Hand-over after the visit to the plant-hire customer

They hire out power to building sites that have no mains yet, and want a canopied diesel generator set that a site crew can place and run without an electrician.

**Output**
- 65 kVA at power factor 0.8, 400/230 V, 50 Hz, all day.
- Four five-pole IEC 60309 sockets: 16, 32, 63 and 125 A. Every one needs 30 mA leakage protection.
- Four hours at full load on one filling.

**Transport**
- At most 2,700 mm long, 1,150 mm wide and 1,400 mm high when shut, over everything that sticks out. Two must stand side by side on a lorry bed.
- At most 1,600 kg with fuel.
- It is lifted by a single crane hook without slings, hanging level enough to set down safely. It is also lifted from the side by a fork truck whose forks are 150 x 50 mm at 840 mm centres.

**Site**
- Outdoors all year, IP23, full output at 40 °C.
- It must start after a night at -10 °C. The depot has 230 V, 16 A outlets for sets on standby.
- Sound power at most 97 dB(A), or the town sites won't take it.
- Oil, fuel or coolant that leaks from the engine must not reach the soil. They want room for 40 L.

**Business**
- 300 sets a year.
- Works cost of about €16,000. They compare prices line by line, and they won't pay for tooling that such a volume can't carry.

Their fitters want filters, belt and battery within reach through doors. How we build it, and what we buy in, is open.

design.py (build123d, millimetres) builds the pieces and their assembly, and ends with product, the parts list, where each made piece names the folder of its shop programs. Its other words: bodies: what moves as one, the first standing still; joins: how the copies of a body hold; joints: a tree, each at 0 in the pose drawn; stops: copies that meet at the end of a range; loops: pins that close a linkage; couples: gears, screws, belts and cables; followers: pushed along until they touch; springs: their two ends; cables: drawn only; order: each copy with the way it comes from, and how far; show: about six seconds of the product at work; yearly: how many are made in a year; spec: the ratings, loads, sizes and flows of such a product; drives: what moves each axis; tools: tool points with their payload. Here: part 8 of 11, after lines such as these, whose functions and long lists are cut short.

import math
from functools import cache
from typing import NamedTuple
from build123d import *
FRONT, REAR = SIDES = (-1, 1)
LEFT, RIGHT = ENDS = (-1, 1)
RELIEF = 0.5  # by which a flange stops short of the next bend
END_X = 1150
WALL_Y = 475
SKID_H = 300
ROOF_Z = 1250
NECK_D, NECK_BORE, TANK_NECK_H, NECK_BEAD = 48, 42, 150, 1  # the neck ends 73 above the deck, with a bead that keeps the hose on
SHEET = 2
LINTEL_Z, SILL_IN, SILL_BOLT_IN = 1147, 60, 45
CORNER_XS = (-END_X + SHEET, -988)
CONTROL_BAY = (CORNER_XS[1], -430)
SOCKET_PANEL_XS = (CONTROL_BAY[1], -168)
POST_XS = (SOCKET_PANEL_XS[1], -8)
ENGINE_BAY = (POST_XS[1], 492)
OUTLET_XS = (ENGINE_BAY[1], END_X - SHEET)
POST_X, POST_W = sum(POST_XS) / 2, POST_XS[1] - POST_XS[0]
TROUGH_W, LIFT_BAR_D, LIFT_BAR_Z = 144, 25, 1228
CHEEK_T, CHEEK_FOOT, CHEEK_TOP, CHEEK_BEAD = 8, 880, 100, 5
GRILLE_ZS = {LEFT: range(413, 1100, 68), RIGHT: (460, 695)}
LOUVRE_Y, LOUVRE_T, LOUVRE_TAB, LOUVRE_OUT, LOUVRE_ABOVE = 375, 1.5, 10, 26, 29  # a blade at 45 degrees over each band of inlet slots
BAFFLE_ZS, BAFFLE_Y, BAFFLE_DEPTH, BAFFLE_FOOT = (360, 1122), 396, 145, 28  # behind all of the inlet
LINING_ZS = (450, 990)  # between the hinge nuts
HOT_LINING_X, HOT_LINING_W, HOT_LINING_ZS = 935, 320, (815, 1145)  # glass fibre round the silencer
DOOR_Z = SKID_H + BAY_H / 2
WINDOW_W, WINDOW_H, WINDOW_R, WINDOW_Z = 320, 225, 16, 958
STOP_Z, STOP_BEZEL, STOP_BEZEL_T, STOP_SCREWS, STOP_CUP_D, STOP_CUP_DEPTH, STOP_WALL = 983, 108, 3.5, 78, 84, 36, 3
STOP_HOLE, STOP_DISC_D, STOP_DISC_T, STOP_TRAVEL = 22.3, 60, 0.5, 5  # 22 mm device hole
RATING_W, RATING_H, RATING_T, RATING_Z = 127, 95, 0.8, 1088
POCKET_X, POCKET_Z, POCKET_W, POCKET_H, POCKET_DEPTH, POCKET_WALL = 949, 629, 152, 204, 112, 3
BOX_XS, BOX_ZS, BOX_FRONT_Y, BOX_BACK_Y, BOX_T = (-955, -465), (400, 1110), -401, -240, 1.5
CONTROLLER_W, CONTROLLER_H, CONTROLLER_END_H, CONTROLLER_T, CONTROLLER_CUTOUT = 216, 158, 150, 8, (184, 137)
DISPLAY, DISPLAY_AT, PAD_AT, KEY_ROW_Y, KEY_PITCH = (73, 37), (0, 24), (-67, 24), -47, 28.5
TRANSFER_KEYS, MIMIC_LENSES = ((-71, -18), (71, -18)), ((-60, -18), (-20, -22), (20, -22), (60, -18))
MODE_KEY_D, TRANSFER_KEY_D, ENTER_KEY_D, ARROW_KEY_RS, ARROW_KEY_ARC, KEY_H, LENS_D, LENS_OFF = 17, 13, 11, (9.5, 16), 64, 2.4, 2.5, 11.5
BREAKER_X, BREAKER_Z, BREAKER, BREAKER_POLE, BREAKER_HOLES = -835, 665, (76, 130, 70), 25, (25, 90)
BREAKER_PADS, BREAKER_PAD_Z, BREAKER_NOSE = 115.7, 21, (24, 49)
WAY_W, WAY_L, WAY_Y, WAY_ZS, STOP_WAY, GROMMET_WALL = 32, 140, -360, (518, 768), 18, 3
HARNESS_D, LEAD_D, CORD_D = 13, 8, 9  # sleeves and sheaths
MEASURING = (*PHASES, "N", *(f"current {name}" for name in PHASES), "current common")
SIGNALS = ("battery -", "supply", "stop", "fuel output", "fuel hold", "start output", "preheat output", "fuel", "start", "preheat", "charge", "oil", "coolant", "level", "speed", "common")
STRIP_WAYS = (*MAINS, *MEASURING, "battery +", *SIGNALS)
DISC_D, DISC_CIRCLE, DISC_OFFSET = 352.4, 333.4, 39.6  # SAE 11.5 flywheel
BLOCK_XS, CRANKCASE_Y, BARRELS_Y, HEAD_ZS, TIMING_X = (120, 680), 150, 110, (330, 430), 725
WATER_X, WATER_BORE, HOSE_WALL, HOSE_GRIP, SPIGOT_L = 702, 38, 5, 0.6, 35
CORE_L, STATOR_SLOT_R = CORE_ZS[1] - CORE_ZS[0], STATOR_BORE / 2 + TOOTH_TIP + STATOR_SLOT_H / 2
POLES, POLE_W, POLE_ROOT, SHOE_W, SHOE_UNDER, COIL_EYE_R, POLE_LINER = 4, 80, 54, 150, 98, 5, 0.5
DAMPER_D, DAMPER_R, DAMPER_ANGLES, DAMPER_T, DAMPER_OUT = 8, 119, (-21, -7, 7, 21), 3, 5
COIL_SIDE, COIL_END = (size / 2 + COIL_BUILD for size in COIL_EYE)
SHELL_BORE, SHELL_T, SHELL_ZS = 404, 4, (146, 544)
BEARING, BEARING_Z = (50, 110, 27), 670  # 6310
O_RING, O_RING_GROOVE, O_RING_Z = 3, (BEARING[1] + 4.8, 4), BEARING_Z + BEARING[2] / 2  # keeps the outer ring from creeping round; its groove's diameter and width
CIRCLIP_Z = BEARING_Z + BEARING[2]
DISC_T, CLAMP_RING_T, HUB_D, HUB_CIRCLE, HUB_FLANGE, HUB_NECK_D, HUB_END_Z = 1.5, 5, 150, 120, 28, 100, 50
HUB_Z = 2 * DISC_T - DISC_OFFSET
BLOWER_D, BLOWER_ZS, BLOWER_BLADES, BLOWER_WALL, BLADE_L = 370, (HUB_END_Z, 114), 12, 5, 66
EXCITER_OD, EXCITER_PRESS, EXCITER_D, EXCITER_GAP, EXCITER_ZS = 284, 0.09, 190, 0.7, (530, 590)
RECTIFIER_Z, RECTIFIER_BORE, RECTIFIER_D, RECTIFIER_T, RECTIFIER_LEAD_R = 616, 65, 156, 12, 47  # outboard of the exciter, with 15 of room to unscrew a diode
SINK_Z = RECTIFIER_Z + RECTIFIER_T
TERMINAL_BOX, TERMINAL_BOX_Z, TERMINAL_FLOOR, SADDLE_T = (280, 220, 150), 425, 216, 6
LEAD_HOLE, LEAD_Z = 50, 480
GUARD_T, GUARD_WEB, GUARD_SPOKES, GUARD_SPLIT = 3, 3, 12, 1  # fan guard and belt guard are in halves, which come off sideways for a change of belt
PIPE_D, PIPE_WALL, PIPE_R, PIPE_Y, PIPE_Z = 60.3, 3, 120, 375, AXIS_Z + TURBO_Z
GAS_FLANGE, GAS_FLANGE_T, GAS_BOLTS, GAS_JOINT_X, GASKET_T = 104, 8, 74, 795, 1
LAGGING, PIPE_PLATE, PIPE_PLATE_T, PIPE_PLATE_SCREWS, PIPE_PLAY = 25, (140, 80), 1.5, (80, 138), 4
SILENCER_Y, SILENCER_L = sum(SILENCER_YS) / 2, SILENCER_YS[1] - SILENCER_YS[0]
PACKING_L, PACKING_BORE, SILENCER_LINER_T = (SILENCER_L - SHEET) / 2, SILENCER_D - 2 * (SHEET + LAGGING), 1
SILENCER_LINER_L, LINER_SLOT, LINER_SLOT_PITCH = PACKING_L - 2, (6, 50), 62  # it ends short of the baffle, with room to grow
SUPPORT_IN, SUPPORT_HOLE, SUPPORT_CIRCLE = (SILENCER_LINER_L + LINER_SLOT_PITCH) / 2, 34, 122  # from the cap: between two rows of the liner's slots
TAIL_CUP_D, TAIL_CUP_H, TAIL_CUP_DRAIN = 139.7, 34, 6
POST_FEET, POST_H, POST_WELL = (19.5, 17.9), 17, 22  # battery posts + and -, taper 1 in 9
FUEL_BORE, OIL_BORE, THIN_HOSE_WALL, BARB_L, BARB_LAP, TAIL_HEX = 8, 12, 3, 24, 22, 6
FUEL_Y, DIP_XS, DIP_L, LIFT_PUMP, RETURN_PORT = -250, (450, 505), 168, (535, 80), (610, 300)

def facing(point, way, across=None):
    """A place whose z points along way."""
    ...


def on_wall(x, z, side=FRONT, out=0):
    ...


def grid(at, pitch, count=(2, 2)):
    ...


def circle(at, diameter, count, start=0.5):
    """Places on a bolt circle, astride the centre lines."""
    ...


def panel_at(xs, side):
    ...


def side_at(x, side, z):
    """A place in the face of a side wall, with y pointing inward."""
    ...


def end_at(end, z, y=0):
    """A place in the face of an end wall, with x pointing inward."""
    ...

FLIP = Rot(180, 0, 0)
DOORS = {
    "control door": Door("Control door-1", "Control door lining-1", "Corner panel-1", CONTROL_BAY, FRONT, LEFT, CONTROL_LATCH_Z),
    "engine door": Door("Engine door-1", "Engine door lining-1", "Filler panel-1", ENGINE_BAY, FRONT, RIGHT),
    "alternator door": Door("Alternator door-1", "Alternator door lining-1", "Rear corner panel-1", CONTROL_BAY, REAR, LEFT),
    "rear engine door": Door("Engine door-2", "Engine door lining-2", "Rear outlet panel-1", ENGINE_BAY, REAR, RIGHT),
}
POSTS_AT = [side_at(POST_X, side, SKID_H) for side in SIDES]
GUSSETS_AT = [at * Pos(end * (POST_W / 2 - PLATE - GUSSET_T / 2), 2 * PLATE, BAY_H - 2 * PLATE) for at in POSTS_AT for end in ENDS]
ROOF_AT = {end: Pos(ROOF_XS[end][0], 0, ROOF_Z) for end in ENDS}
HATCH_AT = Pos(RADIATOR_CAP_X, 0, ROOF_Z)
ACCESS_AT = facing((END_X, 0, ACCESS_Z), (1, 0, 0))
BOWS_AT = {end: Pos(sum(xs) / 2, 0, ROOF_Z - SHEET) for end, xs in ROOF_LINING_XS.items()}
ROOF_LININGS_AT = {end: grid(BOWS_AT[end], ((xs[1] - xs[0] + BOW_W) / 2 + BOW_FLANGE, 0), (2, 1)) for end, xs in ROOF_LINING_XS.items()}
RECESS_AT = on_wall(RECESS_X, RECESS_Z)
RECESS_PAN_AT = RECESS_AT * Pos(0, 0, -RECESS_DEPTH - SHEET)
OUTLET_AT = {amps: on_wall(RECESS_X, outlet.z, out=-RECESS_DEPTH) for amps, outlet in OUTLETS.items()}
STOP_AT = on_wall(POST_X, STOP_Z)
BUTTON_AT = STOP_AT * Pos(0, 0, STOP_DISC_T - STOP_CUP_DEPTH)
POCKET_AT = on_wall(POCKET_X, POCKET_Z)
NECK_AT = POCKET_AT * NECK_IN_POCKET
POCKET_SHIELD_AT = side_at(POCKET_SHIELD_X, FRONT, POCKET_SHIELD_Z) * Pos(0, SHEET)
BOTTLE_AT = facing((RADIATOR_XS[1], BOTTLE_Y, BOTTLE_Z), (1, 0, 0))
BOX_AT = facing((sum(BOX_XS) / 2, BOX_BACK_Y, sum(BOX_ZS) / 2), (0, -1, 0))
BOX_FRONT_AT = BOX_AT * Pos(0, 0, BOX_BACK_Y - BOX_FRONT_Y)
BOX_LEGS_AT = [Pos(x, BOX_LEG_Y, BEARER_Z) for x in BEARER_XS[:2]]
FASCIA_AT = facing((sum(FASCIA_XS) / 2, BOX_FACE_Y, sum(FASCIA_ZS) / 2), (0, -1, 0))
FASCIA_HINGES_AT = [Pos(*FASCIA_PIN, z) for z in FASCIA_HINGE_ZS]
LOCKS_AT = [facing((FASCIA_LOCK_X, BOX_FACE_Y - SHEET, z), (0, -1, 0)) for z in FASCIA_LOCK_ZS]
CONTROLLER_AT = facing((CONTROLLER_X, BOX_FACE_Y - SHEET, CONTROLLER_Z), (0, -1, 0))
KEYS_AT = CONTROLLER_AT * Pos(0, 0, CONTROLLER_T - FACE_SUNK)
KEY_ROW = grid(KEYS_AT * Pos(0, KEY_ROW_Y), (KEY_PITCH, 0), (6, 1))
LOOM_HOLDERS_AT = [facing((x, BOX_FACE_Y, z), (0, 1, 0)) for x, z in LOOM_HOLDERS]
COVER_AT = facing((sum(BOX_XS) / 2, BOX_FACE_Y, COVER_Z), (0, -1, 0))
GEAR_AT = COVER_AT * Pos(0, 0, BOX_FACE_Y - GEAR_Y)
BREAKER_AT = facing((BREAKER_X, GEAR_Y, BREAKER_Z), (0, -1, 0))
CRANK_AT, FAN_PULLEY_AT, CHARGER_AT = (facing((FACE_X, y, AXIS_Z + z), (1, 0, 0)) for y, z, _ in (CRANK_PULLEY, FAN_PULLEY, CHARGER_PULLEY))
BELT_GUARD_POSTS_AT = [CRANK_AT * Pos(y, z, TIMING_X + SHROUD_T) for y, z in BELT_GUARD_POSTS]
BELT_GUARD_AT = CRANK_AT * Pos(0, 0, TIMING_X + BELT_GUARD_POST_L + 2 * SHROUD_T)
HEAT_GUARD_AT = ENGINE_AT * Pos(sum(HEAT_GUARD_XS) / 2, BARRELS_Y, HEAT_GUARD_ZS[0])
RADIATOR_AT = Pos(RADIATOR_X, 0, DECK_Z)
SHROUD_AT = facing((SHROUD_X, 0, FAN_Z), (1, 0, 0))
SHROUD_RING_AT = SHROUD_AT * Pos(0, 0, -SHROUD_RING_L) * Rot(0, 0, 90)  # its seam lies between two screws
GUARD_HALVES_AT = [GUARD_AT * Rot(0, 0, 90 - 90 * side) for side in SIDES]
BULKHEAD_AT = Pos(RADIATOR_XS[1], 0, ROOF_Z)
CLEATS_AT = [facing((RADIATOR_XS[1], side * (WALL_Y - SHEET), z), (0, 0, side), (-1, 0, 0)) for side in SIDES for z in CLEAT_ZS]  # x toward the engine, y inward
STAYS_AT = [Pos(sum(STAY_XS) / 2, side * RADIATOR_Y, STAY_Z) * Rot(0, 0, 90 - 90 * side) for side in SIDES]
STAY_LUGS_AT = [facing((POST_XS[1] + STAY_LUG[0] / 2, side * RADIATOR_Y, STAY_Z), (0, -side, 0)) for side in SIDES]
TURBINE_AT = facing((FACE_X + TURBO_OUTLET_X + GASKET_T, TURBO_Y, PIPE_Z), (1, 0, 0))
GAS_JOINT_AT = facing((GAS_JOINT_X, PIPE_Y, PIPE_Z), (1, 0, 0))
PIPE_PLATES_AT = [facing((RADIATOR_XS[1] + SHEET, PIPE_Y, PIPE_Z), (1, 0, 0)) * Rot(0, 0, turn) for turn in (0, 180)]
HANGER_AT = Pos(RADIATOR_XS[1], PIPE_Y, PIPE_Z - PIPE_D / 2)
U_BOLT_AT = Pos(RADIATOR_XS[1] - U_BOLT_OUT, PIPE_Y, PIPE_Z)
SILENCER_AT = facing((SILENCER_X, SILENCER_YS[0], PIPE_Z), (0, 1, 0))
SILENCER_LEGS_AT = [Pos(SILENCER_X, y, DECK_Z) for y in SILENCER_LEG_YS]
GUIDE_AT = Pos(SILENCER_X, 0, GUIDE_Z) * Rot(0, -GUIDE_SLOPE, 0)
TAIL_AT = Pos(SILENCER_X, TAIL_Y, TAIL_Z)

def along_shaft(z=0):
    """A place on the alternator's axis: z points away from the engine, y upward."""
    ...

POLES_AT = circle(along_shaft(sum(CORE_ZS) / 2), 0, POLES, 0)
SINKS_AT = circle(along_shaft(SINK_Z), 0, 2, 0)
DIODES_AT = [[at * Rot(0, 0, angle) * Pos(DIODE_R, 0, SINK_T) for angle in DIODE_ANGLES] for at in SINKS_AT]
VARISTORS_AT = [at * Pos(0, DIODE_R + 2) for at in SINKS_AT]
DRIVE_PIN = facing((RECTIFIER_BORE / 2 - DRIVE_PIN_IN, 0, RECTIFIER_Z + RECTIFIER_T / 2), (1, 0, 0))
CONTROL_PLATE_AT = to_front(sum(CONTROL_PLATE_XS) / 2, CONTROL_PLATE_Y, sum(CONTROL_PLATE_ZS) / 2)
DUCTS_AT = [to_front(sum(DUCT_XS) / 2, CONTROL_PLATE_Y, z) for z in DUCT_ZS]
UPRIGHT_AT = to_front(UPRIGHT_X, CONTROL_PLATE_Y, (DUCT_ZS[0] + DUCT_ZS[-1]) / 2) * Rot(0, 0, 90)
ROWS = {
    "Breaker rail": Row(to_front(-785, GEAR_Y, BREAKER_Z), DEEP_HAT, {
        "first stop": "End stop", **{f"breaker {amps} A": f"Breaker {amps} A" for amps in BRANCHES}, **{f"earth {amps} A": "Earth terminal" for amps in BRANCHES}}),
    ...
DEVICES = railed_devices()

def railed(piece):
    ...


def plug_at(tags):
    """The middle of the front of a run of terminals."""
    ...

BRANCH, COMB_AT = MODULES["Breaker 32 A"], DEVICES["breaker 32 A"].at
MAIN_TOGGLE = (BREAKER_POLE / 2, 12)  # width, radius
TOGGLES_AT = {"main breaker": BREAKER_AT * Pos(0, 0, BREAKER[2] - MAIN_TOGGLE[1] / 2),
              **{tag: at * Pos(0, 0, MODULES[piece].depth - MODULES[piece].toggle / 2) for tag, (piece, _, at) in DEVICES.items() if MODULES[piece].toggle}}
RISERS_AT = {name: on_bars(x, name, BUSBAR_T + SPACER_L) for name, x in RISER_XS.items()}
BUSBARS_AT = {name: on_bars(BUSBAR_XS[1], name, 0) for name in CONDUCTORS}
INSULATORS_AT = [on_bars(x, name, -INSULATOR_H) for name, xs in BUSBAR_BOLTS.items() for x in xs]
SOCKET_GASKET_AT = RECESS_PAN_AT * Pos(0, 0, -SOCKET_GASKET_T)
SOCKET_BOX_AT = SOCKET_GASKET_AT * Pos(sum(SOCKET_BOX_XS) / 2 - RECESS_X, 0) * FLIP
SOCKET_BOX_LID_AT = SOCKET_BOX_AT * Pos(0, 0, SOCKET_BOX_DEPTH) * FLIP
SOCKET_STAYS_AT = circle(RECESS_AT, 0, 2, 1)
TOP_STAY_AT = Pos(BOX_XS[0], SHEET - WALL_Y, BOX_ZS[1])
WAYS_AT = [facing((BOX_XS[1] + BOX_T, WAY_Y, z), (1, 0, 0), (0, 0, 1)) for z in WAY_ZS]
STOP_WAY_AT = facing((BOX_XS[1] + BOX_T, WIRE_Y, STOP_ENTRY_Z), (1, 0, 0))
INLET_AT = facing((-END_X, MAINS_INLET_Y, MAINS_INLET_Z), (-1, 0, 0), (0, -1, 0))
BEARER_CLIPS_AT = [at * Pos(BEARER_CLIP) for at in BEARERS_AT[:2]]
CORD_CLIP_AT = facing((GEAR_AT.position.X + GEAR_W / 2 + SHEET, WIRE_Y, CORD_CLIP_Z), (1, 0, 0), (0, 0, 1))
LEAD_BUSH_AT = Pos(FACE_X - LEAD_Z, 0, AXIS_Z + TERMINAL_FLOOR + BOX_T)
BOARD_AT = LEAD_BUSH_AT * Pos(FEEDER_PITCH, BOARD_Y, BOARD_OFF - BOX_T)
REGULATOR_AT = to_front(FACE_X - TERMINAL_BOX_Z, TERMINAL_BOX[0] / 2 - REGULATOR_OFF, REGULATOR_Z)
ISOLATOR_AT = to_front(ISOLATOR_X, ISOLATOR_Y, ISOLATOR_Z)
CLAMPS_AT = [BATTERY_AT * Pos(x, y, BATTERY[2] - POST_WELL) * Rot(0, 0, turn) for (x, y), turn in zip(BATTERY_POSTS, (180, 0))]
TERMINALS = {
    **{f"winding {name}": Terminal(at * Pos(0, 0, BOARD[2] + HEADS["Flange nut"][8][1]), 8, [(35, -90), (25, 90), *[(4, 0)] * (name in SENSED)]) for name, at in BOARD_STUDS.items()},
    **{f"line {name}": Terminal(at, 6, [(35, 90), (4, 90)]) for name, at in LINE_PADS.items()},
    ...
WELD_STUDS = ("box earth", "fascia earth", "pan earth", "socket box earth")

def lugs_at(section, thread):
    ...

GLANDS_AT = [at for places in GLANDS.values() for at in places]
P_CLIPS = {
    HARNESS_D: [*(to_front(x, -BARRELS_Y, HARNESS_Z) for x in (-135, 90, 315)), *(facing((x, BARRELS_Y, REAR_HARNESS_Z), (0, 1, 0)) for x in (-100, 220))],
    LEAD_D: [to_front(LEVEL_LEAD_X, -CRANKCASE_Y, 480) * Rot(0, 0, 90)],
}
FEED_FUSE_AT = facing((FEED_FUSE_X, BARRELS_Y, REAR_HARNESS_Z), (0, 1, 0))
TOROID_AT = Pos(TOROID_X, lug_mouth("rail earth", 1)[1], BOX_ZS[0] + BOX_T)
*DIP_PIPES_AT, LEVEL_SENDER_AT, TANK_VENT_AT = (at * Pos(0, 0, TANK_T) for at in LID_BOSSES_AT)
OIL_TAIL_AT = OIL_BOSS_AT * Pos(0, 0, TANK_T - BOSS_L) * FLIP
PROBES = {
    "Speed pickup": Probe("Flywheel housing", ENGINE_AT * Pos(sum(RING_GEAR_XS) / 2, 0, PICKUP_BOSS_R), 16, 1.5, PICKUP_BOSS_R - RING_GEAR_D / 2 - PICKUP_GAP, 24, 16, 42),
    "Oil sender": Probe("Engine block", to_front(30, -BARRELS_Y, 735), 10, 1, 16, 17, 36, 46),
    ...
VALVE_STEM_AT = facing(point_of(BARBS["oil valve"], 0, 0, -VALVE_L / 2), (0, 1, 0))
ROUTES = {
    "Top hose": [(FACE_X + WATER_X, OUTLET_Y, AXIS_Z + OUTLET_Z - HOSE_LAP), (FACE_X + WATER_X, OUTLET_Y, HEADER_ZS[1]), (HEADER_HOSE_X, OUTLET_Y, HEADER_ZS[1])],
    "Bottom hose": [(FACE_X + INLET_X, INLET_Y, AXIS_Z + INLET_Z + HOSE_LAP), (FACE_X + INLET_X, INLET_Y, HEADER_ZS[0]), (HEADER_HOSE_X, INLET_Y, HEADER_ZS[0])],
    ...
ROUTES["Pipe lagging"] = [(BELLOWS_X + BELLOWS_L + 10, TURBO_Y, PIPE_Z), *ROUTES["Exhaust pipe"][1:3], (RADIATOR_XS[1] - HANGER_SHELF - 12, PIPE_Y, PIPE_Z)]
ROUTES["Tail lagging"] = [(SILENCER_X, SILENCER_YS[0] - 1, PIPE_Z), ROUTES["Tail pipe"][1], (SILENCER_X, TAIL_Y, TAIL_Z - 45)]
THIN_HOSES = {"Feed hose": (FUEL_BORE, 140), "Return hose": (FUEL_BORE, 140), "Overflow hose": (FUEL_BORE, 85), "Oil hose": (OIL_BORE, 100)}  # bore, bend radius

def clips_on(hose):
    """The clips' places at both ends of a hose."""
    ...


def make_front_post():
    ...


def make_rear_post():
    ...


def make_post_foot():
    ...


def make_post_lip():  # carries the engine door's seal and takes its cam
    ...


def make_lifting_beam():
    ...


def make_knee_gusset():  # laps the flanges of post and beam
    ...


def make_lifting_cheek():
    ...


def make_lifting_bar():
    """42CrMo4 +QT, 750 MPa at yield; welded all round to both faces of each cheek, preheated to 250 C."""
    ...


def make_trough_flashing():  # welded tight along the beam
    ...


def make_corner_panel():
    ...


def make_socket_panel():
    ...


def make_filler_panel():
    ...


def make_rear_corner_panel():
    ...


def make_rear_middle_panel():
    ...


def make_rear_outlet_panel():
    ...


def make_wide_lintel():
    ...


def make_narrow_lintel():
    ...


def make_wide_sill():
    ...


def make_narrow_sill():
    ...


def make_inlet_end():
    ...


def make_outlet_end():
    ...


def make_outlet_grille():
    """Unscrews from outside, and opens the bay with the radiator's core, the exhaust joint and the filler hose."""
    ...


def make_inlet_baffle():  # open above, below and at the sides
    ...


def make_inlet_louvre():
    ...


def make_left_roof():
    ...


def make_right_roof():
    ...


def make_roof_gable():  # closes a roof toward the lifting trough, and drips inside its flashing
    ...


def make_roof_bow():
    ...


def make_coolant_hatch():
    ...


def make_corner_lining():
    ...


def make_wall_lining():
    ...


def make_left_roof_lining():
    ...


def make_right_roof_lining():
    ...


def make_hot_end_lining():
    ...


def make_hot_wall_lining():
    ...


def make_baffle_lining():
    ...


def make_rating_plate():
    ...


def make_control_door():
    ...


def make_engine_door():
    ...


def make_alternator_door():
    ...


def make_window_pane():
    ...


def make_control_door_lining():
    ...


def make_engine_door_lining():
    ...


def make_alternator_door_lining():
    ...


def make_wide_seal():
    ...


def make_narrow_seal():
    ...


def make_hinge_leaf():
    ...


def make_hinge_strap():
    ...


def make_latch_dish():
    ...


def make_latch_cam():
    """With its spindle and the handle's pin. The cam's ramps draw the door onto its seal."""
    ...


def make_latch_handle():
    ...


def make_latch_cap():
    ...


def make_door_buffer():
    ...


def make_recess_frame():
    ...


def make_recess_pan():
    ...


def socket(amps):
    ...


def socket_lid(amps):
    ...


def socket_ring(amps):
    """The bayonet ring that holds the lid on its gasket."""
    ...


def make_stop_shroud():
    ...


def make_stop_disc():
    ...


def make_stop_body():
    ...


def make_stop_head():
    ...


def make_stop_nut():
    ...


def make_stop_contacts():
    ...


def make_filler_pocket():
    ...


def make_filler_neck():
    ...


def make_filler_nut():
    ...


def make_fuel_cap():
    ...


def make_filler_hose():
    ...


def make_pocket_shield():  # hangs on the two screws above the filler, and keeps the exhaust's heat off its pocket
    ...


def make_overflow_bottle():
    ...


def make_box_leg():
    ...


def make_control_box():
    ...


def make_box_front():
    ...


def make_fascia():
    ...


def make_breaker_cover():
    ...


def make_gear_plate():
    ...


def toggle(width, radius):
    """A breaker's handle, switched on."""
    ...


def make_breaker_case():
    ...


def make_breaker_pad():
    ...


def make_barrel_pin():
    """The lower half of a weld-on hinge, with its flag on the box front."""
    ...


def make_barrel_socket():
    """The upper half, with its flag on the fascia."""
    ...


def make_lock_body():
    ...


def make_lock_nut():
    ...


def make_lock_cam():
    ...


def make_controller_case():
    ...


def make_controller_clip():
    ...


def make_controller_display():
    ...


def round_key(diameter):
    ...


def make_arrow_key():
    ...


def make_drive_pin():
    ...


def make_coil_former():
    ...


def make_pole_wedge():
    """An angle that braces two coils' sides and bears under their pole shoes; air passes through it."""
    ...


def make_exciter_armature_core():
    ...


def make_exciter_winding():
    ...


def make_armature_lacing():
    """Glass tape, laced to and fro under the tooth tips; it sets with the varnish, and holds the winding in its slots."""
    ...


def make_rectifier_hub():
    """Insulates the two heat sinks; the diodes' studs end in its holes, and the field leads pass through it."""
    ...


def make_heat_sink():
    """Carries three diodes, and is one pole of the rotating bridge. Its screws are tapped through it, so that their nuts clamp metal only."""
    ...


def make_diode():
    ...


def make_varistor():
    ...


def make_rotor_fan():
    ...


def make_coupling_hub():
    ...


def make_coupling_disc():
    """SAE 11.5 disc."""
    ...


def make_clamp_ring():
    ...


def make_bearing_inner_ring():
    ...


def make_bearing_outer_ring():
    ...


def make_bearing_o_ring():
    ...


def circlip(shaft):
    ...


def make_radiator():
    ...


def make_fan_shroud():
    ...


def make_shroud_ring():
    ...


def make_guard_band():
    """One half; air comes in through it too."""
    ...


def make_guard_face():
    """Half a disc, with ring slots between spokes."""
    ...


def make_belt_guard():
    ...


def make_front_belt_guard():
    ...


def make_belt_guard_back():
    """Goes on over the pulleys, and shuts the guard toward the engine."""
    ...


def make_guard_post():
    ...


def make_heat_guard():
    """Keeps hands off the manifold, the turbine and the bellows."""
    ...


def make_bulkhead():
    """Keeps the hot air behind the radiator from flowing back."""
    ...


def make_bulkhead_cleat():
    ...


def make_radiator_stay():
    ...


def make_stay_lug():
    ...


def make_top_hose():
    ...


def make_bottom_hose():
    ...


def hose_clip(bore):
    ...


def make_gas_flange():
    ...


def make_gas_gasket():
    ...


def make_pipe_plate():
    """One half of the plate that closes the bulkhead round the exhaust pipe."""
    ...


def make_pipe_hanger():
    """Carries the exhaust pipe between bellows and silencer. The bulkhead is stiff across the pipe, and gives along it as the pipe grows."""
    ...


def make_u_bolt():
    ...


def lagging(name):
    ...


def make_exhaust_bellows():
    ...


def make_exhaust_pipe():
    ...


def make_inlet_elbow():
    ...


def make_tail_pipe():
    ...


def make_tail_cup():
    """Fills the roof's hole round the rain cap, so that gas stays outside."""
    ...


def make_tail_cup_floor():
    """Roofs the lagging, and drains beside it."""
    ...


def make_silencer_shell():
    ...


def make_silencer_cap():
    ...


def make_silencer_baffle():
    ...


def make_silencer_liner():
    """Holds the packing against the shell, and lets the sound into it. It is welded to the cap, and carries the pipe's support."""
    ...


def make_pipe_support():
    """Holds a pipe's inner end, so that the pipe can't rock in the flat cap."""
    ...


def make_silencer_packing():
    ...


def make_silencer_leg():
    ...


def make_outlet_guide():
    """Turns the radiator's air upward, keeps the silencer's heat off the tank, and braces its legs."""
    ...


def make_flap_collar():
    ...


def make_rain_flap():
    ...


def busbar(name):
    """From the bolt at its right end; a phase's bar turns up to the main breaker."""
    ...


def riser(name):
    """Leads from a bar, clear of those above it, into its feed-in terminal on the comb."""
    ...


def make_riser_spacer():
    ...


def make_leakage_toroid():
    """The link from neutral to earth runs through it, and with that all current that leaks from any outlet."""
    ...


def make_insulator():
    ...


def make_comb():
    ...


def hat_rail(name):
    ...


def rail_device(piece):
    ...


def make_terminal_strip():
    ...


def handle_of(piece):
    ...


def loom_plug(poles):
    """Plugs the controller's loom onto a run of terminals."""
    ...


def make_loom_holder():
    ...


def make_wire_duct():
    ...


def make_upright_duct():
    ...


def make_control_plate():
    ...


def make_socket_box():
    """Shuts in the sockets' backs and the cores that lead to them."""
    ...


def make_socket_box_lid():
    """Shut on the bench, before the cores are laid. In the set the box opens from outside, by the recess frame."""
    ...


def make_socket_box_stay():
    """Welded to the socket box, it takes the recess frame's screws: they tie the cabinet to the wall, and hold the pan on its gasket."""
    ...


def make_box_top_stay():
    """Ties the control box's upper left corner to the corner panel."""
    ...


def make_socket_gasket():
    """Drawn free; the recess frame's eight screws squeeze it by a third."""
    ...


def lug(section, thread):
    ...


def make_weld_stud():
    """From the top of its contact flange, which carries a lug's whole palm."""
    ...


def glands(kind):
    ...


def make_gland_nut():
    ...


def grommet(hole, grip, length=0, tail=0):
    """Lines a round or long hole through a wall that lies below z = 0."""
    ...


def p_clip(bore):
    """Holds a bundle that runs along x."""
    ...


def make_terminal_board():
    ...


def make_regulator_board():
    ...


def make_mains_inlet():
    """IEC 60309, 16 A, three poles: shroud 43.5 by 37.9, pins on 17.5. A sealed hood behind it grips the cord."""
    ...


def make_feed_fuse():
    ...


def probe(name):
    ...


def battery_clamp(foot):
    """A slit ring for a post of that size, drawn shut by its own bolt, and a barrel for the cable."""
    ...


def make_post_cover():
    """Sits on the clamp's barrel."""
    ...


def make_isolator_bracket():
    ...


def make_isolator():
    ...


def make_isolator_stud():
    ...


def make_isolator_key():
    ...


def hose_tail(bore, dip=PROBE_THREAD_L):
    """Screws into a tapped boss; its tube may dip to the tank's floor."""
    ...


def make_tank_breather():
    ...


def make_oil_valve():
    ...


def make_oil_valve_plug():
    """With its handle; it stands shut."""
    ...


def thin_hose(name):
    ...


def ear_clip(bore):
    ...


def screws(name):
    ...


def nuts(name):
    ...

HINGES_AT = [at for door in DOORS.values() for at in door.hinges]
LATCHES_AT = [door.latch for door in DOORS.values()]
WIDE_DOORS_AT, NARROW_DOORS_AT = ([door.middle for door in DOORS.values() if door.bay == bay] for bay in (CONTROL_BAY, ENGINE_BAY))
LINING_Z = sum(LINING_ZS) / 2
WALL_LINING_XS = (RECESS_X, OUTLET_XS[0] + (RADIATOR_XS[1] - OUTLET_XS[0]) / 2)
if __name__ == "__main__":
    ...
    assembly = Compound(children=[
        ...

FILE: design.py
        *[at * turn * Pos((POLE_ROOT + SHOE_UNDER) / 2, 0, CORE_L / 2 + DAMPER_T) * make_coil_former() for turn in (FLIP, Pos()) for at in POLES_AT],  # Coil former
        *[at * Pos(COIL_SIDE, COIL_SIDE) * make_pole_wedge() for at in POLES_AT],  # Pole wedge
        along_shaft(RECTIFIER_Z) * make_rectifier_hub(),  # Rectifier hub-1
        along_shaft() * DRIVE_PIN * make_drive_pin(),  # Drive pin-1
        *[at * make_heat_sink() for at in SINKS_AT],  # Heat sink
        *[at * make_diode() for at in DIODES_AT[0]],  # Forward diode
        *[at * make_diode() for at in DIODES_AT[1]],  # Reverse diode
        *[at * make_varistor() for at in VARISTORS_AT],  # Varistor
        along_shaft(SINK_Z) * circlip(RECTIFIER_BORE),  # Rectifier circlip-1
        along_shaft(EXCITER_ZS[0]) * make_exciter_armature_core(),  # Exciter armature core-1
        along_shaft(EXCITER_ZS[0]) * make_exciter_winding(),  # Exciter winding-1
        along_shaft(EXCITER_ZS[0]) * make_armature_lacing(),  # Armature lacing-1
        along_shaft(BLOWER_ZS[0]) * make_rotor_fan(),  # Rotor fan-1
        along_shaft(HUB_Z) * make_coupling_hub(),  # Coupling hub-1
        *[along_shaft(HUB_Z - k * DISC_T) * make_coupling_disc() for k in (1, 2)],  # Coupling disc
        along_shaft(-DISC_OFFSET - CLAMP_RING_T) * make_clamp_ring(),  # Clamp ring-1
        along_shaft(BEARING_Z) * make_bearing_inner_ring(),  # Bearing inner ring-1
        along_shaft(BEARING_Z) * make_bearing_outer_ring(),  # Bearing outer ring-1
        along_shaft(O_RING_Z) * make_bearing_o_ring(),  # Bearing O-ring-1
        along_shaft(CIRCLIP_Z) * circlip(BEARING[0]),  # Circlip-1

        RADIATOR_AT * make_radiator(),  # Radiator-1
        SHROUD_AT * make_fan_shroud(),  # Fan shroud-1
        SHROUD_RING_AT * make_shroud_ring(),  # Shroud ring-1
        *[at * make_guard_band() for at in GUARD_HALVES_AT],  # Guard band
        *[at * Pos(0, 0, -GUARD_T) * make_guard_face() for at in GUARD_HALVES_AT],  # Guard face
        BELT_GUARD_AT * make_belt_guard(),  # Belt guard-1
        BELT_GUARD_AT * make_front_belt_guard(),  # Front belt guard-1
        CRANK_AT * Pos(0, 0, TIMING_X) * make_belt_guard_back(),  # Belt guard back-1
        *[at * make_guard_post() for at in BELT_GUARD_POSTS_AT],  # Guard post
        HEAT_GUARD_AT * make_heat_guard(),  # Heat guard-1
        BULKHEAD_AT * make_bulkhead(),  # Bulkhead-1
        *[at * make_bulkhead_cleat() for at in CLEATS_AT],  # Bulkhead cleat
        *[at * make_radiator_stay() for at in STAYS_AT],  # Radiator stay
        *[at * make_stay_lug() for at in STAY_LUGS_AT],  # Stay lug
        Pos(ROUTES["Top hose"][0]) * make_top_hose(),  # Top hose-1
        Pos(ROUTES["Bottom hose"][0]) * make_bottom_hose(),  # Bottom hose-1
        *[at * hose_clip(WATER_BORE) for at in clips_on("Top hose") + clips_on("Bottom hose")],  # Coolant clip
        BOTTLE_AT * make_overflow_bottle(),  # Overflow bottle-1
        POCKET_SHIELD_AT * make_pocket_shield(),  # Pocket shield-1
        *[at * make_gas_flange() for at in (TURBINE_AT, GAS_JOINT_AT * Pos(0, 0, -GASKET_T) * FLIP, GAS_JOINT_AT)],  # Gas flange
        *[at * FLIP * make_gas_gasket() for at in (TURBINE_AT, GAS_JOINT_AT)],  # Gas gasket
        *[at * make_pipe_plate() for at in PIPE_PLATES_AT],  # Pipe plate
        HANGER_AT * make_pipe_hanger(),  # Pipe hanger-1
        U_BOLT_AT * make_u_bolt(),  # U-bolt-1
        Pos(ROUTES["Pipe lagging"][0]) * lagging("Pipe lagging"),  # Pipe lagging-1
        Pos(ROUTES["Tail lagging"][0]) * lagging("Tail lagging"),  # Tail lagging-1
        *[at * hose_clip(PIPE_D + 2 * (LAGGING - HOSE_WALL - 1)) for at in clips_on("Pipe lagging") + clips_on("Tail lagging")],  # Lagging clip
        TURBINE_AT * Pos(0, 0, GAS_FLANGE_T) * make_exhaust_bellows(),  # Exhaust bellows-1
        Pos(ROUTES["Exhaust pipe"][0]) * make_exhaust_pipe(),  # Exhaust pipe-1
        Pos(ROUTES["Inlet elbow"][0]) * make_inlet_elbow(),  # Inlet elbow-1
        Pos(ROUTES["Tail pipe"][0]) * make_tail_pipe(),  # Tail pipe-1
        SILENCER_AT * make_silencer_shell(),  # Silencer shell-1
        *[SILENCER_AT * Pos(0, 0, z) * make_silencer_cap() for z in (-SHEET, SILENCER_L)],  # Silencer cap
        SILENCER_AT * Pos(0, 0, (SILENCER_L - SHEET) / 2) * make_silencer_baffle(),  # Silencer baffle-1
        *[SILENCER_AT * Pos(0, 0, z) * make_silencer_liner() for z in (0, SILENCER_L - SILENCER_LINER_L)],  # Silencer liner
        *[SILENCER_AT * Pos(0, 0, z - SHEET / 2) * make_pipe_support() for z in (SUPPORT_IN, SILENCER_L - SUPPORT_IN)],  # Pipe support
        *[SILENCER_AT * Pos(0, 0, z) * make_silencer_packing() for z in (0, PACKING_L + SHEET)],  # Silencer packing
        *[at * make_silencer_leg() for at in SILENCER_LEGS_AT],  # Silencer leg
        GUIDE_AT * make_outlet_guide(),  # Outlet guide-1
        TAIL_AT * make_flap_collar(),  # Flap collar-1
        TAIL_AT * make_rain_flap(),  # Rain flap-1
        TAIL_AT * Pos(0, 0, -TAIL_CUP_H) * make_tail_cup(),  # Tail cup-1
        TAIL_AT * Pos(0, 0, -TAIL_CUP_H - SHEET) * make_tail_cup_floor(),  # Tail cup floor-1

        *[at * make_box_leg() for at in BOX_LEGS_AT],  # Box leg
        BOX_AT * make_control_box(),  # Control box-1

        BOX_FRONT_AT * make_box_front(),  # Box front-1
        GEAR_AT * make_gear_plate(),  # Gear plate-1
        BREAKER_AT * make_breaker_case(),  # Main breaker-1
        *[at * make_breaker_pad() for at in grid(BREAKER_AT * Pos(0, 0, BREAKER_PAD_Z), (BREAKER_POLE, BREAKER_PADS), (3, 2))],  # Breaker pad
        COVER_AT * make_breaker_cover(),  # Breaker cover-1
        FASCIA_AT * make_fascia(),  # Fascia-1
        *[at * make_barrel_pin() for at in FASCIA_HINGES_AT],  # Barrel pin
        *[at * make_barrel_socket() for at in FASCIA_HINGES_AT],  # Barrel socket
        *[at * make_lock_body() for at in LOCKS_AT],  # Lock body
        *[at * make_lock_cam() for at in LOCKS_AT],  # Lock cam
        *[at * Pos(0, 0, -SHEET) * FLIP * make_lock_nut() for at in LOCKS_AT],  # Lock nut
        CONTROLLER_AT * make_controller_case(),  # Controller-1
        *[at * make_controller_clip() for at in circle(CONTROLLER_AT * Pos(0, 0, -SHEET), CONTROLLER_CUTOUT[0] - 1, 2, 0)],  # Controller clip
        KEYS_AT * Pos(*DISPLAY_AT) * make_controller_display(),  # Display-1
        KEY_ROW[0] * round_key(MODE_KEY_D),  # Stop key-1
        *[at * round_key(MODE_KEY_D) for at in KEY_ROW[1:-1]],  # Mode key
        KEY_ROW[-1] * round_key(MODE_KEY_D),  # Start key-1
        *[KEYS_AT * Pos(*at) * round_key(TRANSFER_KEY_D) for at in TRANSFER_KEYS],  # Transfer key
        KEYS_AT * Pos(*PAD_AT) * round_key(ENTER_KEY_D),  # Enter key-1
        *[at * make_arrow_key() for at in circle(KEYS_AT * Pos(*PAD_AT), 0, 4, 0)],  # Arrow key

        SOCKET_BOX_AT * make_socket_box(),  # Socket box-1
        SOCKET_BOX_LID_AT * make_socket_box_lid(),  # Socket box lid-1
        *[at * make_socket_box_stay() for at in SOCKET_STAYS_AT],  # Socket box stay
        TOP_STAY_AT * make_box_top_stay(),  # Box top stay-1
        SOCKET_GASKET_AT * make_socket_gasket(),  # Socket gasket-1
        BUSBARS_AT["L1"] * busbar("L1"),  # Busbar L1-1
        BUSBARS_AT["L2"] * busbar("L2"),  # Busbar L2-1
        BUSBARS_AT["L3"] * busbar("L3"),  # Busbar L3-1
        BUSBARS_AT["N"] * busbar("N"),  # Busbar N-1
        BUSBARS_AT["PE"] * busbar("PE"),  # Busbar PE-1
        RISERS_AT["L1"] * riser("L1"),  # Riser L1-1
        RISERS_AT["L2"] * riser("L2"),  # Riser L2-1
        RISERS_AT["L3"] * riser("L3"),  # Riser L3-1
        RISERS_AT["N"] * riser("N"),  # Riser N-1
        *[at * FLIP * make_riser_spacer() for at in RISERS_AT.values()],  # Riser spacer
        *[at * make_insulator() for at in INSULATORS_AT],  # Insulator
        COMB_AT * make_comb(),  # Comb-1
        CONTROL_PLATE_AT * make_control_plate(),  # Control plate-1
        ROWS["Breaker rail"].at * hat_rail("Breaker rail"),  # Breaker rail-1
        ROWS["Device rail"].at * hat_rail("Device rail"),  # Device rail-1
        ROWS["Terminal rail"].at * hat_rail("Terminal rail"),  # Terminal rail-1
        *[at * rail_device("End stop") for at in railed("End stop")],  # End stop
        DEVICES[STRIP_WAYS[0]].at * make_terminal_strip(),  # Terminal strip-1
        *[at * rail_device("Earth terminal") for at in railed("Earth terminal")],  # Earth terminal
        *[at * rail_device("Relay") for at in railed("Relay")],  # Relay
        *[at * rail_device("Battery charger") for at in railed("Battery charger")],  # Battery charger
        *[at * rail_device("Current transformer") for at in railed("Current transformer")],  # Current transformer
        *[at * rail_device("Mains breaker") for at in railed("Mains breaker")],  # Mains breaker
        *[at * rail_device("Sensing fuse") for at in railed("Sensing fuse")],  # Sensing fuse
        *[at * rail_device("Control fuse") for at in railed("Control fuse")],  # Control fuse
        *[at * rail_device("Relay fuse") for at in railed("Relay fuse")],  # Relay fuse
        *[at * rail_device("Leakage relay") for at in railed("Leakage relay")],  # Leakage relay
        TOROID_AT * make_leakage_toroid(),  # Leakage toroid-1
        FEED_FUSE_AT * make_feed_fuse(),  # Feed fuse-1
        *[at * rail_device("Breaker 16 A") for at in railed("Breaker 16 A")],  # Breaker 16 A
        *[at * rail_device("Breaker 32 A") for at in railed("Breaker 32 A")],  # Breaker 32 A
        *[at * rail_device("Breaker 63 A") for at in railed("Breaker 63 A")],  # Breaker 63 A
        TOGGLES_AT["main breaker"] * toggle(*MAIN_TOGGLE),  # Main breaker handle-1
        TOGGLES_AT["mains breaker"] * handle_of("Mains breaker"),  # Mains breaker handle-1
        TOGGLES_AT["breaker 16 A"] * handle_of("Breaker 16 A"),  # Breaker 16 A handle-1
        TOGGLES_AT["breaker 32 A"] * handle_of("Breaker 32 A"),  # Breaker 32 A handle-1
        TOGGLES_AT["breaker 63 A"] * handle_of("Breaker 63 A"),  # Breaker 63 A handle-1
        plug_at(MEASURING) * loom_plug(len(MEASURING)),  # Measuring plug-1
        plug_at(SIGNALS) * loom_plug(len(SIGNALS)),  # Signal plug-1
        *[at * make_loom_holder() for at in LOOM_HOLDERS_AT],  # Loom holder
        *[at * make_wire_duct() for at in DUCTS_AT],  # Wire duct
        UPRIGHT_AT * make_upright_duct(),  # Upright duct-1
        INLET_AT * make_mains_inlet(),  # Mains inlet-1
        *glands("Gland"),  # Gland
        *glands("Cord gland"),  # Cord gland
        *glands("Harness gland"),  # Harness gland
        *glands("Lead gland"),  # Lead gland
        *[at * Pos(0, 0, -BOX_T) * FLIP * make_gland_nut() for at in GLANDS_AT],  # Gland nut
        *[at * grommet(WAY_W, 2 * BOX_T, WAY_L) for at in WAYS_AT],  # Long grommet
        STOP_WAY_AT * grommet(STOP_WAY, 2 * BOX_T),  # Lead grommet-1
        LEAD_BUSH_AT * grommet(LEAD_HOLE, BOX_T, 0, TERMINAL_FLOOR - SHELL_BORE / 2 - RELIEF),  # Lead bush-1
        *[at * lug(4, 5) for at in lugs_at(4, 5)],  # Lug 4 M5
        *[at * lug(4, 6) for at in lugs_at(4, 6)],  # Lug 4 M6
        *[at * lug(4, 8) for at in lugs_at(4, 8)],  # Lug 4 M8
        *[at * lug(16, 6) for at in lugs_at(16, 6)],  # Lug 16 M6
        *[at * lug(16, 10) for at in lugs_at(16, 10)],  # Lug 16 M10
        *[at * lug(25, 8) for at in lugs_at(25, 8)],  # Lug 25 M8
        *[at * lug(35, 6) for at in lugs_at(35, 6)],  # Lug 35 M6
        *[at * lug(35, 8) for at in lugs_at(35, 8)],  # Lug 35 M8
        *[at * lug(50, 10) for at in lugs_at(50, 10)],  # Lug 50 M10
        *[TERMINALS[name].at * make_weld_stud() for name in WELD_STUDS],  # Earth stud
        BOARD_AT * make_terminal_board(),  # Terminal board-1
        REGULATOR_AT * make_regulator_board(),  # Regulator board-1
        PROBES["Speed pickup"].at * probe("Speed pickup"),  # Speed pickup-1
        PROBES["Oil sender"].at * probe("Oil sender"),  # Oil sender-1
        PROBES["Coolant sender"].at * probe("Coolant sender"),  # Coolant sender-1
        PROBES["Block heater"].at * probe("Block heater"),  # Block heater-1
        PROBES["Intake heater"].at * probe("Intake heater"),  # Intake heater-1
        PROBES["Level sender"].at * probe("Level sender"),  # Level sender-1
        TANK_VENT_AT * make_tank_breather(),  # Tank breather-1
        *[at * p_clip(HARNESS_D) for at in P_CLIPS[HARNESS_D]],  # Harness clip
        *[at * p_clip(LEAD_D) for at in P_CLIPS[LEAD_D]],  # Lead clip
        *[at * p_clip(CORD_D) for at in (CORD_CLIP_AT, *BEARER_CLIPS_AT)],  # Cord clip
        CLAMPS_AT[0] * battery_clamp(POST_FEET[0]),  # Plus clamp-1
        CLAMPS_AT[1] * battery_clamp(POST_FEET[1]),  # Minus clamp-1
        CLAMPS_AT[0] * make_post_cover(),  # Plus cover-1
        CLAMPS_AT[1] * make_post_cover(),  # Minus cover-1
        ISOLATOR_AT * make_isolator_bracket(),  # Isolator bracket-1
        ISOLATOR_AT * make_isolator(),  # Battery isolator-1
        *[TERMINALS[name].at * make_isolator_stud() for name in ("isolator in", "isolator out")],  # Isolator stud
        ISOLATOR_AT * make_isolator_key(),  # Battery isolator handle-1
        *[at * hose_tail(FUEL_BORE, DIP_L) for at in DIP_PIPES_AT],  # Dip pipe
        OIL_TAIL_AT * hose_tail(OIL_BORE),  # Oil outlet-1
        PROBES["Oil valve"].at * make_oil_valve(),  # Oil valve-1
        VALVE_STEM_AT * make_oil_valve_plug(),  # Oil valve handle-1
        Pos(ROUTES["Feed hose"][0]) * thin_hose("Feed hose"),  # Feed hose-1
        Pos(ROUTES["Return hose"][0]) * thin_hose("Return hose"),  # Return hose-1
        Pos(ROUTES["Overflow hose"][0]) * thin_hose("Overflow hose"),  # Overflow hose-1
        Pos(ROUTES["Oil hose"][0]) * thin_hose("Oil hose"),  # Oil hose-1
        *[at * ear_clip(FUEL_BORE) for hose, (bore, _) in THIN_HOSES.items() if bore == FUEL_BORE for at in clips_on(hose)],  # Ear clip
        *[at * ear_clip(OIL_BORE) for at in clips_on("Oil hose")],  # Oil clip

        POSTS_AT[0] * make_front_post(),  # Front post-1
        POSTS_AT[1] * make_rear_post(),  # Rear post-1
        *[at * make_post_foot() for at in POSTS_AT],  # Post foot
        *[Pos(POST_XS[1], side * WALL_Y, DOOR_Z) * Rot(90 + 90 * side, 0, 0) * make_post_lip() for side in SIDES],  # Post lip
        Pos(POST_X, 0, LINTEL_Z) * make_lifting_beam(),  # Lifting beam-1
        *[at * make_knee_gusset() for at in GUSSETS_AT],  # Knee gusset
        *[Pos(POST_X + end * ((TROUGH_W - CHEEK_T) / 2 - CHEEK_BEAD), 0, LINTEL_Z) * make_lifting_cheek() for end in ENDS],  # Lifting cheek
        Pos(POST_X, 0, LIFT_BAR_Z) * make_lifting_bar(),  # Lifting bar-1
        *[at * make_trough_flashing() for at in circle(Pos(POST_X, 0, LINTEL_Z), 0, 2, 0)],  # Trough flashing
        panel_at(CORNER_XS, FRONT) * make_corner_panel(),  # Corner panel-1
        panel_at(SOCKET_PANEL_XS, FRONT) * make_socket_panel(),  # Socket panel-1
        panel_at(OUTLET_XS, FRONT) * make_filler_panel(),  # Filler panel-1
        panel_at(CORNER_XS, REAR) * make_rear_corner_panel(),  # Rear corner panel-1
        panel_at(SOCKET_PANEL_XS, REAR) * make_rear_middle_panel(),  # Rear middle panel-1
        panel_at(OUTLET_XS, REAR) * make_rear_outlet_panel(),  # Rear outlet panel-1
        *[side_at(sum(CONTROL_BAY) / 2, side, LINTEL_Z) * make_wide_lintel() for side in SIDES],  # Wide lintel
        *[side_at(sum(ENGINE_BAY) / 2, side, LINTEL_Z) * make_narrow_lintel() for side in SIDES],  # Narrow lintel
        *[side_at(sum(CONTROL_BAY) / 2, side, SKID_H) * make_wide_sill() for side in SIDES],  # Wide sill
        *[side_at(sum(ENGINE_BAY) / 2, side, SKID_H) * make_narrow_sill() for side in SIDES],  # Narrow sill
        end_at(LEFT, ROOF_Z) * make_inlet_end(),  # Inlet end-1
        end_at(RIGHT, ROOF_Z) * make_outlet_end(),  # Outlet end-1
        ACCESS_AT * make_outlet_grille(),  # Outlet grille-1
        Pos(SHEET - END_X, 0, BAFFLE_ZS[0]) * make_inlet_baffle(),  # Inlet baffle-1
        *[end_at(LEFT, z + LOUVRE_ABOVE) * make_inlet_louvre() for z in GRILLE_ZS[LEFT]],  # Inlet louvre
        ROOF_AT[LEFT] * make_left_roof(),  # Left roof-1
        ROOF_AT[RIGHT] * make_right_roof(),  # Right roof-1
        *[Pos(POST_X + end * (TROUGH_W + SHEET) / 2, 0, ROOF_Z) * make_roof_gable() for end in ENDS],  # Roof gable
        HATCH_AT * make_coolant_hatch(),  # Coolant hatch-1
        *[on_wall(sum(CORNER_XS) / 2, LINING_Z, side, -SHEET) * make_corner_lining() for side in SIDES],  # Corner lining
        *[on_wall(x, LINING_Z, side, -SHEET) * make_wall_lining() for x, side in ((WALL_LINING_XS[0], REAR), (WALL_LINING_XS[1], FRONT), (WALL_LINING_XS[1], REAR))],  # Wall lining
        *[at * make_roof_bow() for at in BOWS_AT.values()],  # Roof bow
        *[at * make_left_roof_lining() for at in ROOF_LININGS_AT[LEFT]],  # Left roof lining
        *[at * make_right_roof_lining() for at in ROOF_LININGS_AT[RIGHT]],  # Right roof lining
        facing((END_X, 0, sum(HOT_LINING_ZS) / 2), (1, 0, 0)) * make_hot_end_lining(),  # Hot end lining-1
        on_wall(HOT_LINING_X, (LINING_ZS[0] + LINTEL_Z) / 2, REAR, -SHEET) * make_hot_wall_lining(),  # Hot wall lining-1
        facing((SHEET - END_X + BAFFLE_DEPTH, 0, sum(BAFFLE_ZS) / 2), (1, 0, 0)) * make_baffle_lining(),  # Baffle lining-1
        on_wall(POST_X, RATING_Z) * make_rating_plate(),  # Rating plate-1

        WIDE_DOORS_AT[0] * make_control_door(),  # Control door-1
        WIDE_DOORS_AT[1] * make_alternator_door(),  # Alternator door-1
        *[at * make_engine_door() for at in NARROW_DOORS_AT],  # Engine door
        WIDE_DOORS_AT[0] * make_control_door_lining(),  # Control door lining-1
        WIDE_DOORS_AT[1] * make_alternator_door_lining(),  # Alternator door lining-1
        *[at * make_engine_door_lining() for at in NARROW_DOORS_AT],  # Engine door lining
        on_wall(sum(CONTROL_BAY) / 2, WINDOW_Z, out=-SHEET) * make_window_pane(),  # Window pane-1
        *[at * make_wide_seal() for at in WIDE_DOORS_AT],  # Wide seal
        *[at * make_narrow_seal() for at in NARROW_DOORS_AT],  # Narrow seal
        *[at * make_hinge_leaf() for at in HINGES_AT],  # Hinge leaf
        *[at * make_hinge_strap() for at in HINGES_AT],  # Hinge strap
        *[at * make_latch_dish() for at in LATCHES_AT],  # Latch dish
        *[at * make_latch_cam() for at in LATCHES_AT],  # Latch cam
        *[at * make_latch_handle() for at in LATCHES_AT],  # Latch handle
        *[at * make_latch_cap() for at in LATCHES_AT],  # Latch cap
        *[door.buffer * make_door_buffer() for door in DOORS.values()],  # Door buffer

        RECESS_AT * make_recess_frame(),  # Recess frame-1
        RECESS_PAN_AT * make_recess_pan(),  # Recess pan-1
        OUTLET_AT[16] * socket(16),  # Socket 16 A-1
        OUTLET_AT[16] * socket_lid(16),  # Lid 16 A-1
        OUTLET_AT[16] * socket_ring(16),  # Lid ring 16 A-1
        OUTLET_AT[32] * socket(32),  # Socket 32 A-1
        OUTLET_AT[32] * socket_lid(32),  # Lid 32 A-1
        OUTLET_AT[32] * socket_ring(32),  # Lid ring 32 A-1
        OUTLET_AT[63] * socket(63),  # Socket 63 A-1
        OUTLET_AT[63] * socket_lid(63),  # Lid 63 A-1
        OUTLET_AT[63] * socket_ring(63),  # Lid ring 63 A-1
        OUTLET_AT[125] * socket(125),  # Socket 125 A-1
        OUTLET_AT[125] * socket_lid(125),  # Lid 125 A-1
        OUTLET_AT[125] * socket_ring(125),  # Lid ring 125 A-1
        STOP_AT * make_stop_shroud(),  # Stop shroud-1
        BUTTON_AT * FLIP * make_stop_disc(),  # Stop disc-1
        BUTTON_AT * make_stop_body(),  # Emergency stop body-1
        BUTTON_AT * make_stop_head(),  # Emergency stop head-1
        BUTTON_AT * Pos(0, 0, -STOP_DISC_T - STOP_WALL) * FLIP * make_stop_nut(),  # Emergency stop nut-1
        BUTTON_AT * make_stop_contacts(),  # Emergency stop contacts-1
        POCKET_AT * make_filler_pocket(),  # Filler pocket-1
        NECK_AT * make_filler_neck(),  # Filler neck-1
        NECK_AT * Pos(0, 0, -POCKET_WALL) * FLIP * make_filler_nut(),  # Filler nut-1
        NECK_AT * make_fuel_cap(),  # Fuel cap-1
        Pos(ROUTES["Filler hose"][0]) * make_filler_hose(),  # Filler hose-1
        *[at * Rot(0, 0, 90 * k) * hose_clip(NECK_D) for k, at in enumerate(clips_on("Filler hose"))],  # Filler clip

        *screws("Bolt M10x20"),  # Bolt M10x20
        *screws("Bolt M10x25"),  # Bolt M10x25
        *screws("Bolt M10x30"),  # Bolt M10x30
        *screws("Button screw M4x16"),  # Button screw M4x16
        *screws("Button screw M4x8"),  # Button screw M4x8
        *screws("Button screw M5x8"),  # Button screw M5x8
        *screws("Button screw M5x12"),  # Button screw M5x12
        *screws("Button screw M5x16"),  # Button screw M5x16
        *screws("Button screw M5x25"),  # Button screw M5x25
        *screws("Button screw M6x10"),  # Button screw M6x10
        *screws("Button screw M6x12"),  # Button screw M6x12
        *screws("Button screw M6x16"),  # Button screw M6x16
        *screws("Button screw M6x20"),  # Button screw M6x20
        *screws("Button screw M6x35"),  # Button screw M6x35
        *screws("Cap screw M5x80"),  # Cap screw M5x80

        *screws("Washer bolt M10x20"),  # Washer bolt M10x20
        *screws("Flange bolt M8x16"),  # Flange bolt M8x16
        *screws("Flange bolt M8x20"),  # Flange bolt M8x20
        *screws("Flange bolt M8x35"),  # Flange bolt M8x35
        *screws("Flange bolt M12x30"),  # Flange bolt M12x30
        *screws("Flange bolt M12x40"),  # Flange bolt M12x40
        *screws("Exhaust bolt M8x20"),  # Exhaust bolt M8x20
        *screws("Exhaust bolt M8x30"),  # Exhaust bolt M8x30
        *screws("Pan screw M6x12"),  # Pan screw M6x12
        *screws("Terminal bolt M6x12"),  # Terminal bolt M6x12
        *screws("Terminal bolt M6x16"),  # Terminal bolt M6x16
        *screws("Terminal bolt M6x20"),  # Terminal bolt M6x20
        *screws("Terminal bolt M6x25"),  # Terminal bolt M6x25
        *nuts("Clinch nut M5"),  # Clinch nut M5
        *nuts("Clinch nut M6"),  # Clinch nut M6
        *nuts("Flange nut M5"),  # Flange nut M5
        *nuts("Flange nut M6"),  # Flange nut M6
        *nuts("Flange nut M8"),  # Flange nut M8
        *nuts("Flange nut M10"),  # Flange nut M10
        *nuts("Flange nut M12"),  # Flange nut M12
        *nuts("Exhaust nut M8"),  # Exhaust nut M8
        *nuts("Nut M4"),  # Nut M4
        *nuts("Nut M5"),  # Nut M5
        *nuts("Stand-off M6x10"),  # Stand-off M6x10
        *nuts("Stand-off M4x10"),  # Stand-off M4x10
        *nuts("Stand-off M6x20"),  # Stand-off M6x20
        *nuts("Weld nut M8"),  # Weld nut M8
        *nuts("Weld nut M12"),  # Weld nut M12
    ])


# ---------------------------------------------------------------- Product
GREY, BLACK, MACHINE = "#c9d2ce paint", "#1f2531 paint", "#3a4350 paint"
S235, S355, DC01 = "mild steel S235", "structural steel S355", "steel DC01"
A286 = "heat-resistant stainless steel A286 (1.4980)"  # keeps its strength to 650 C, and grows as the 304 flanges do
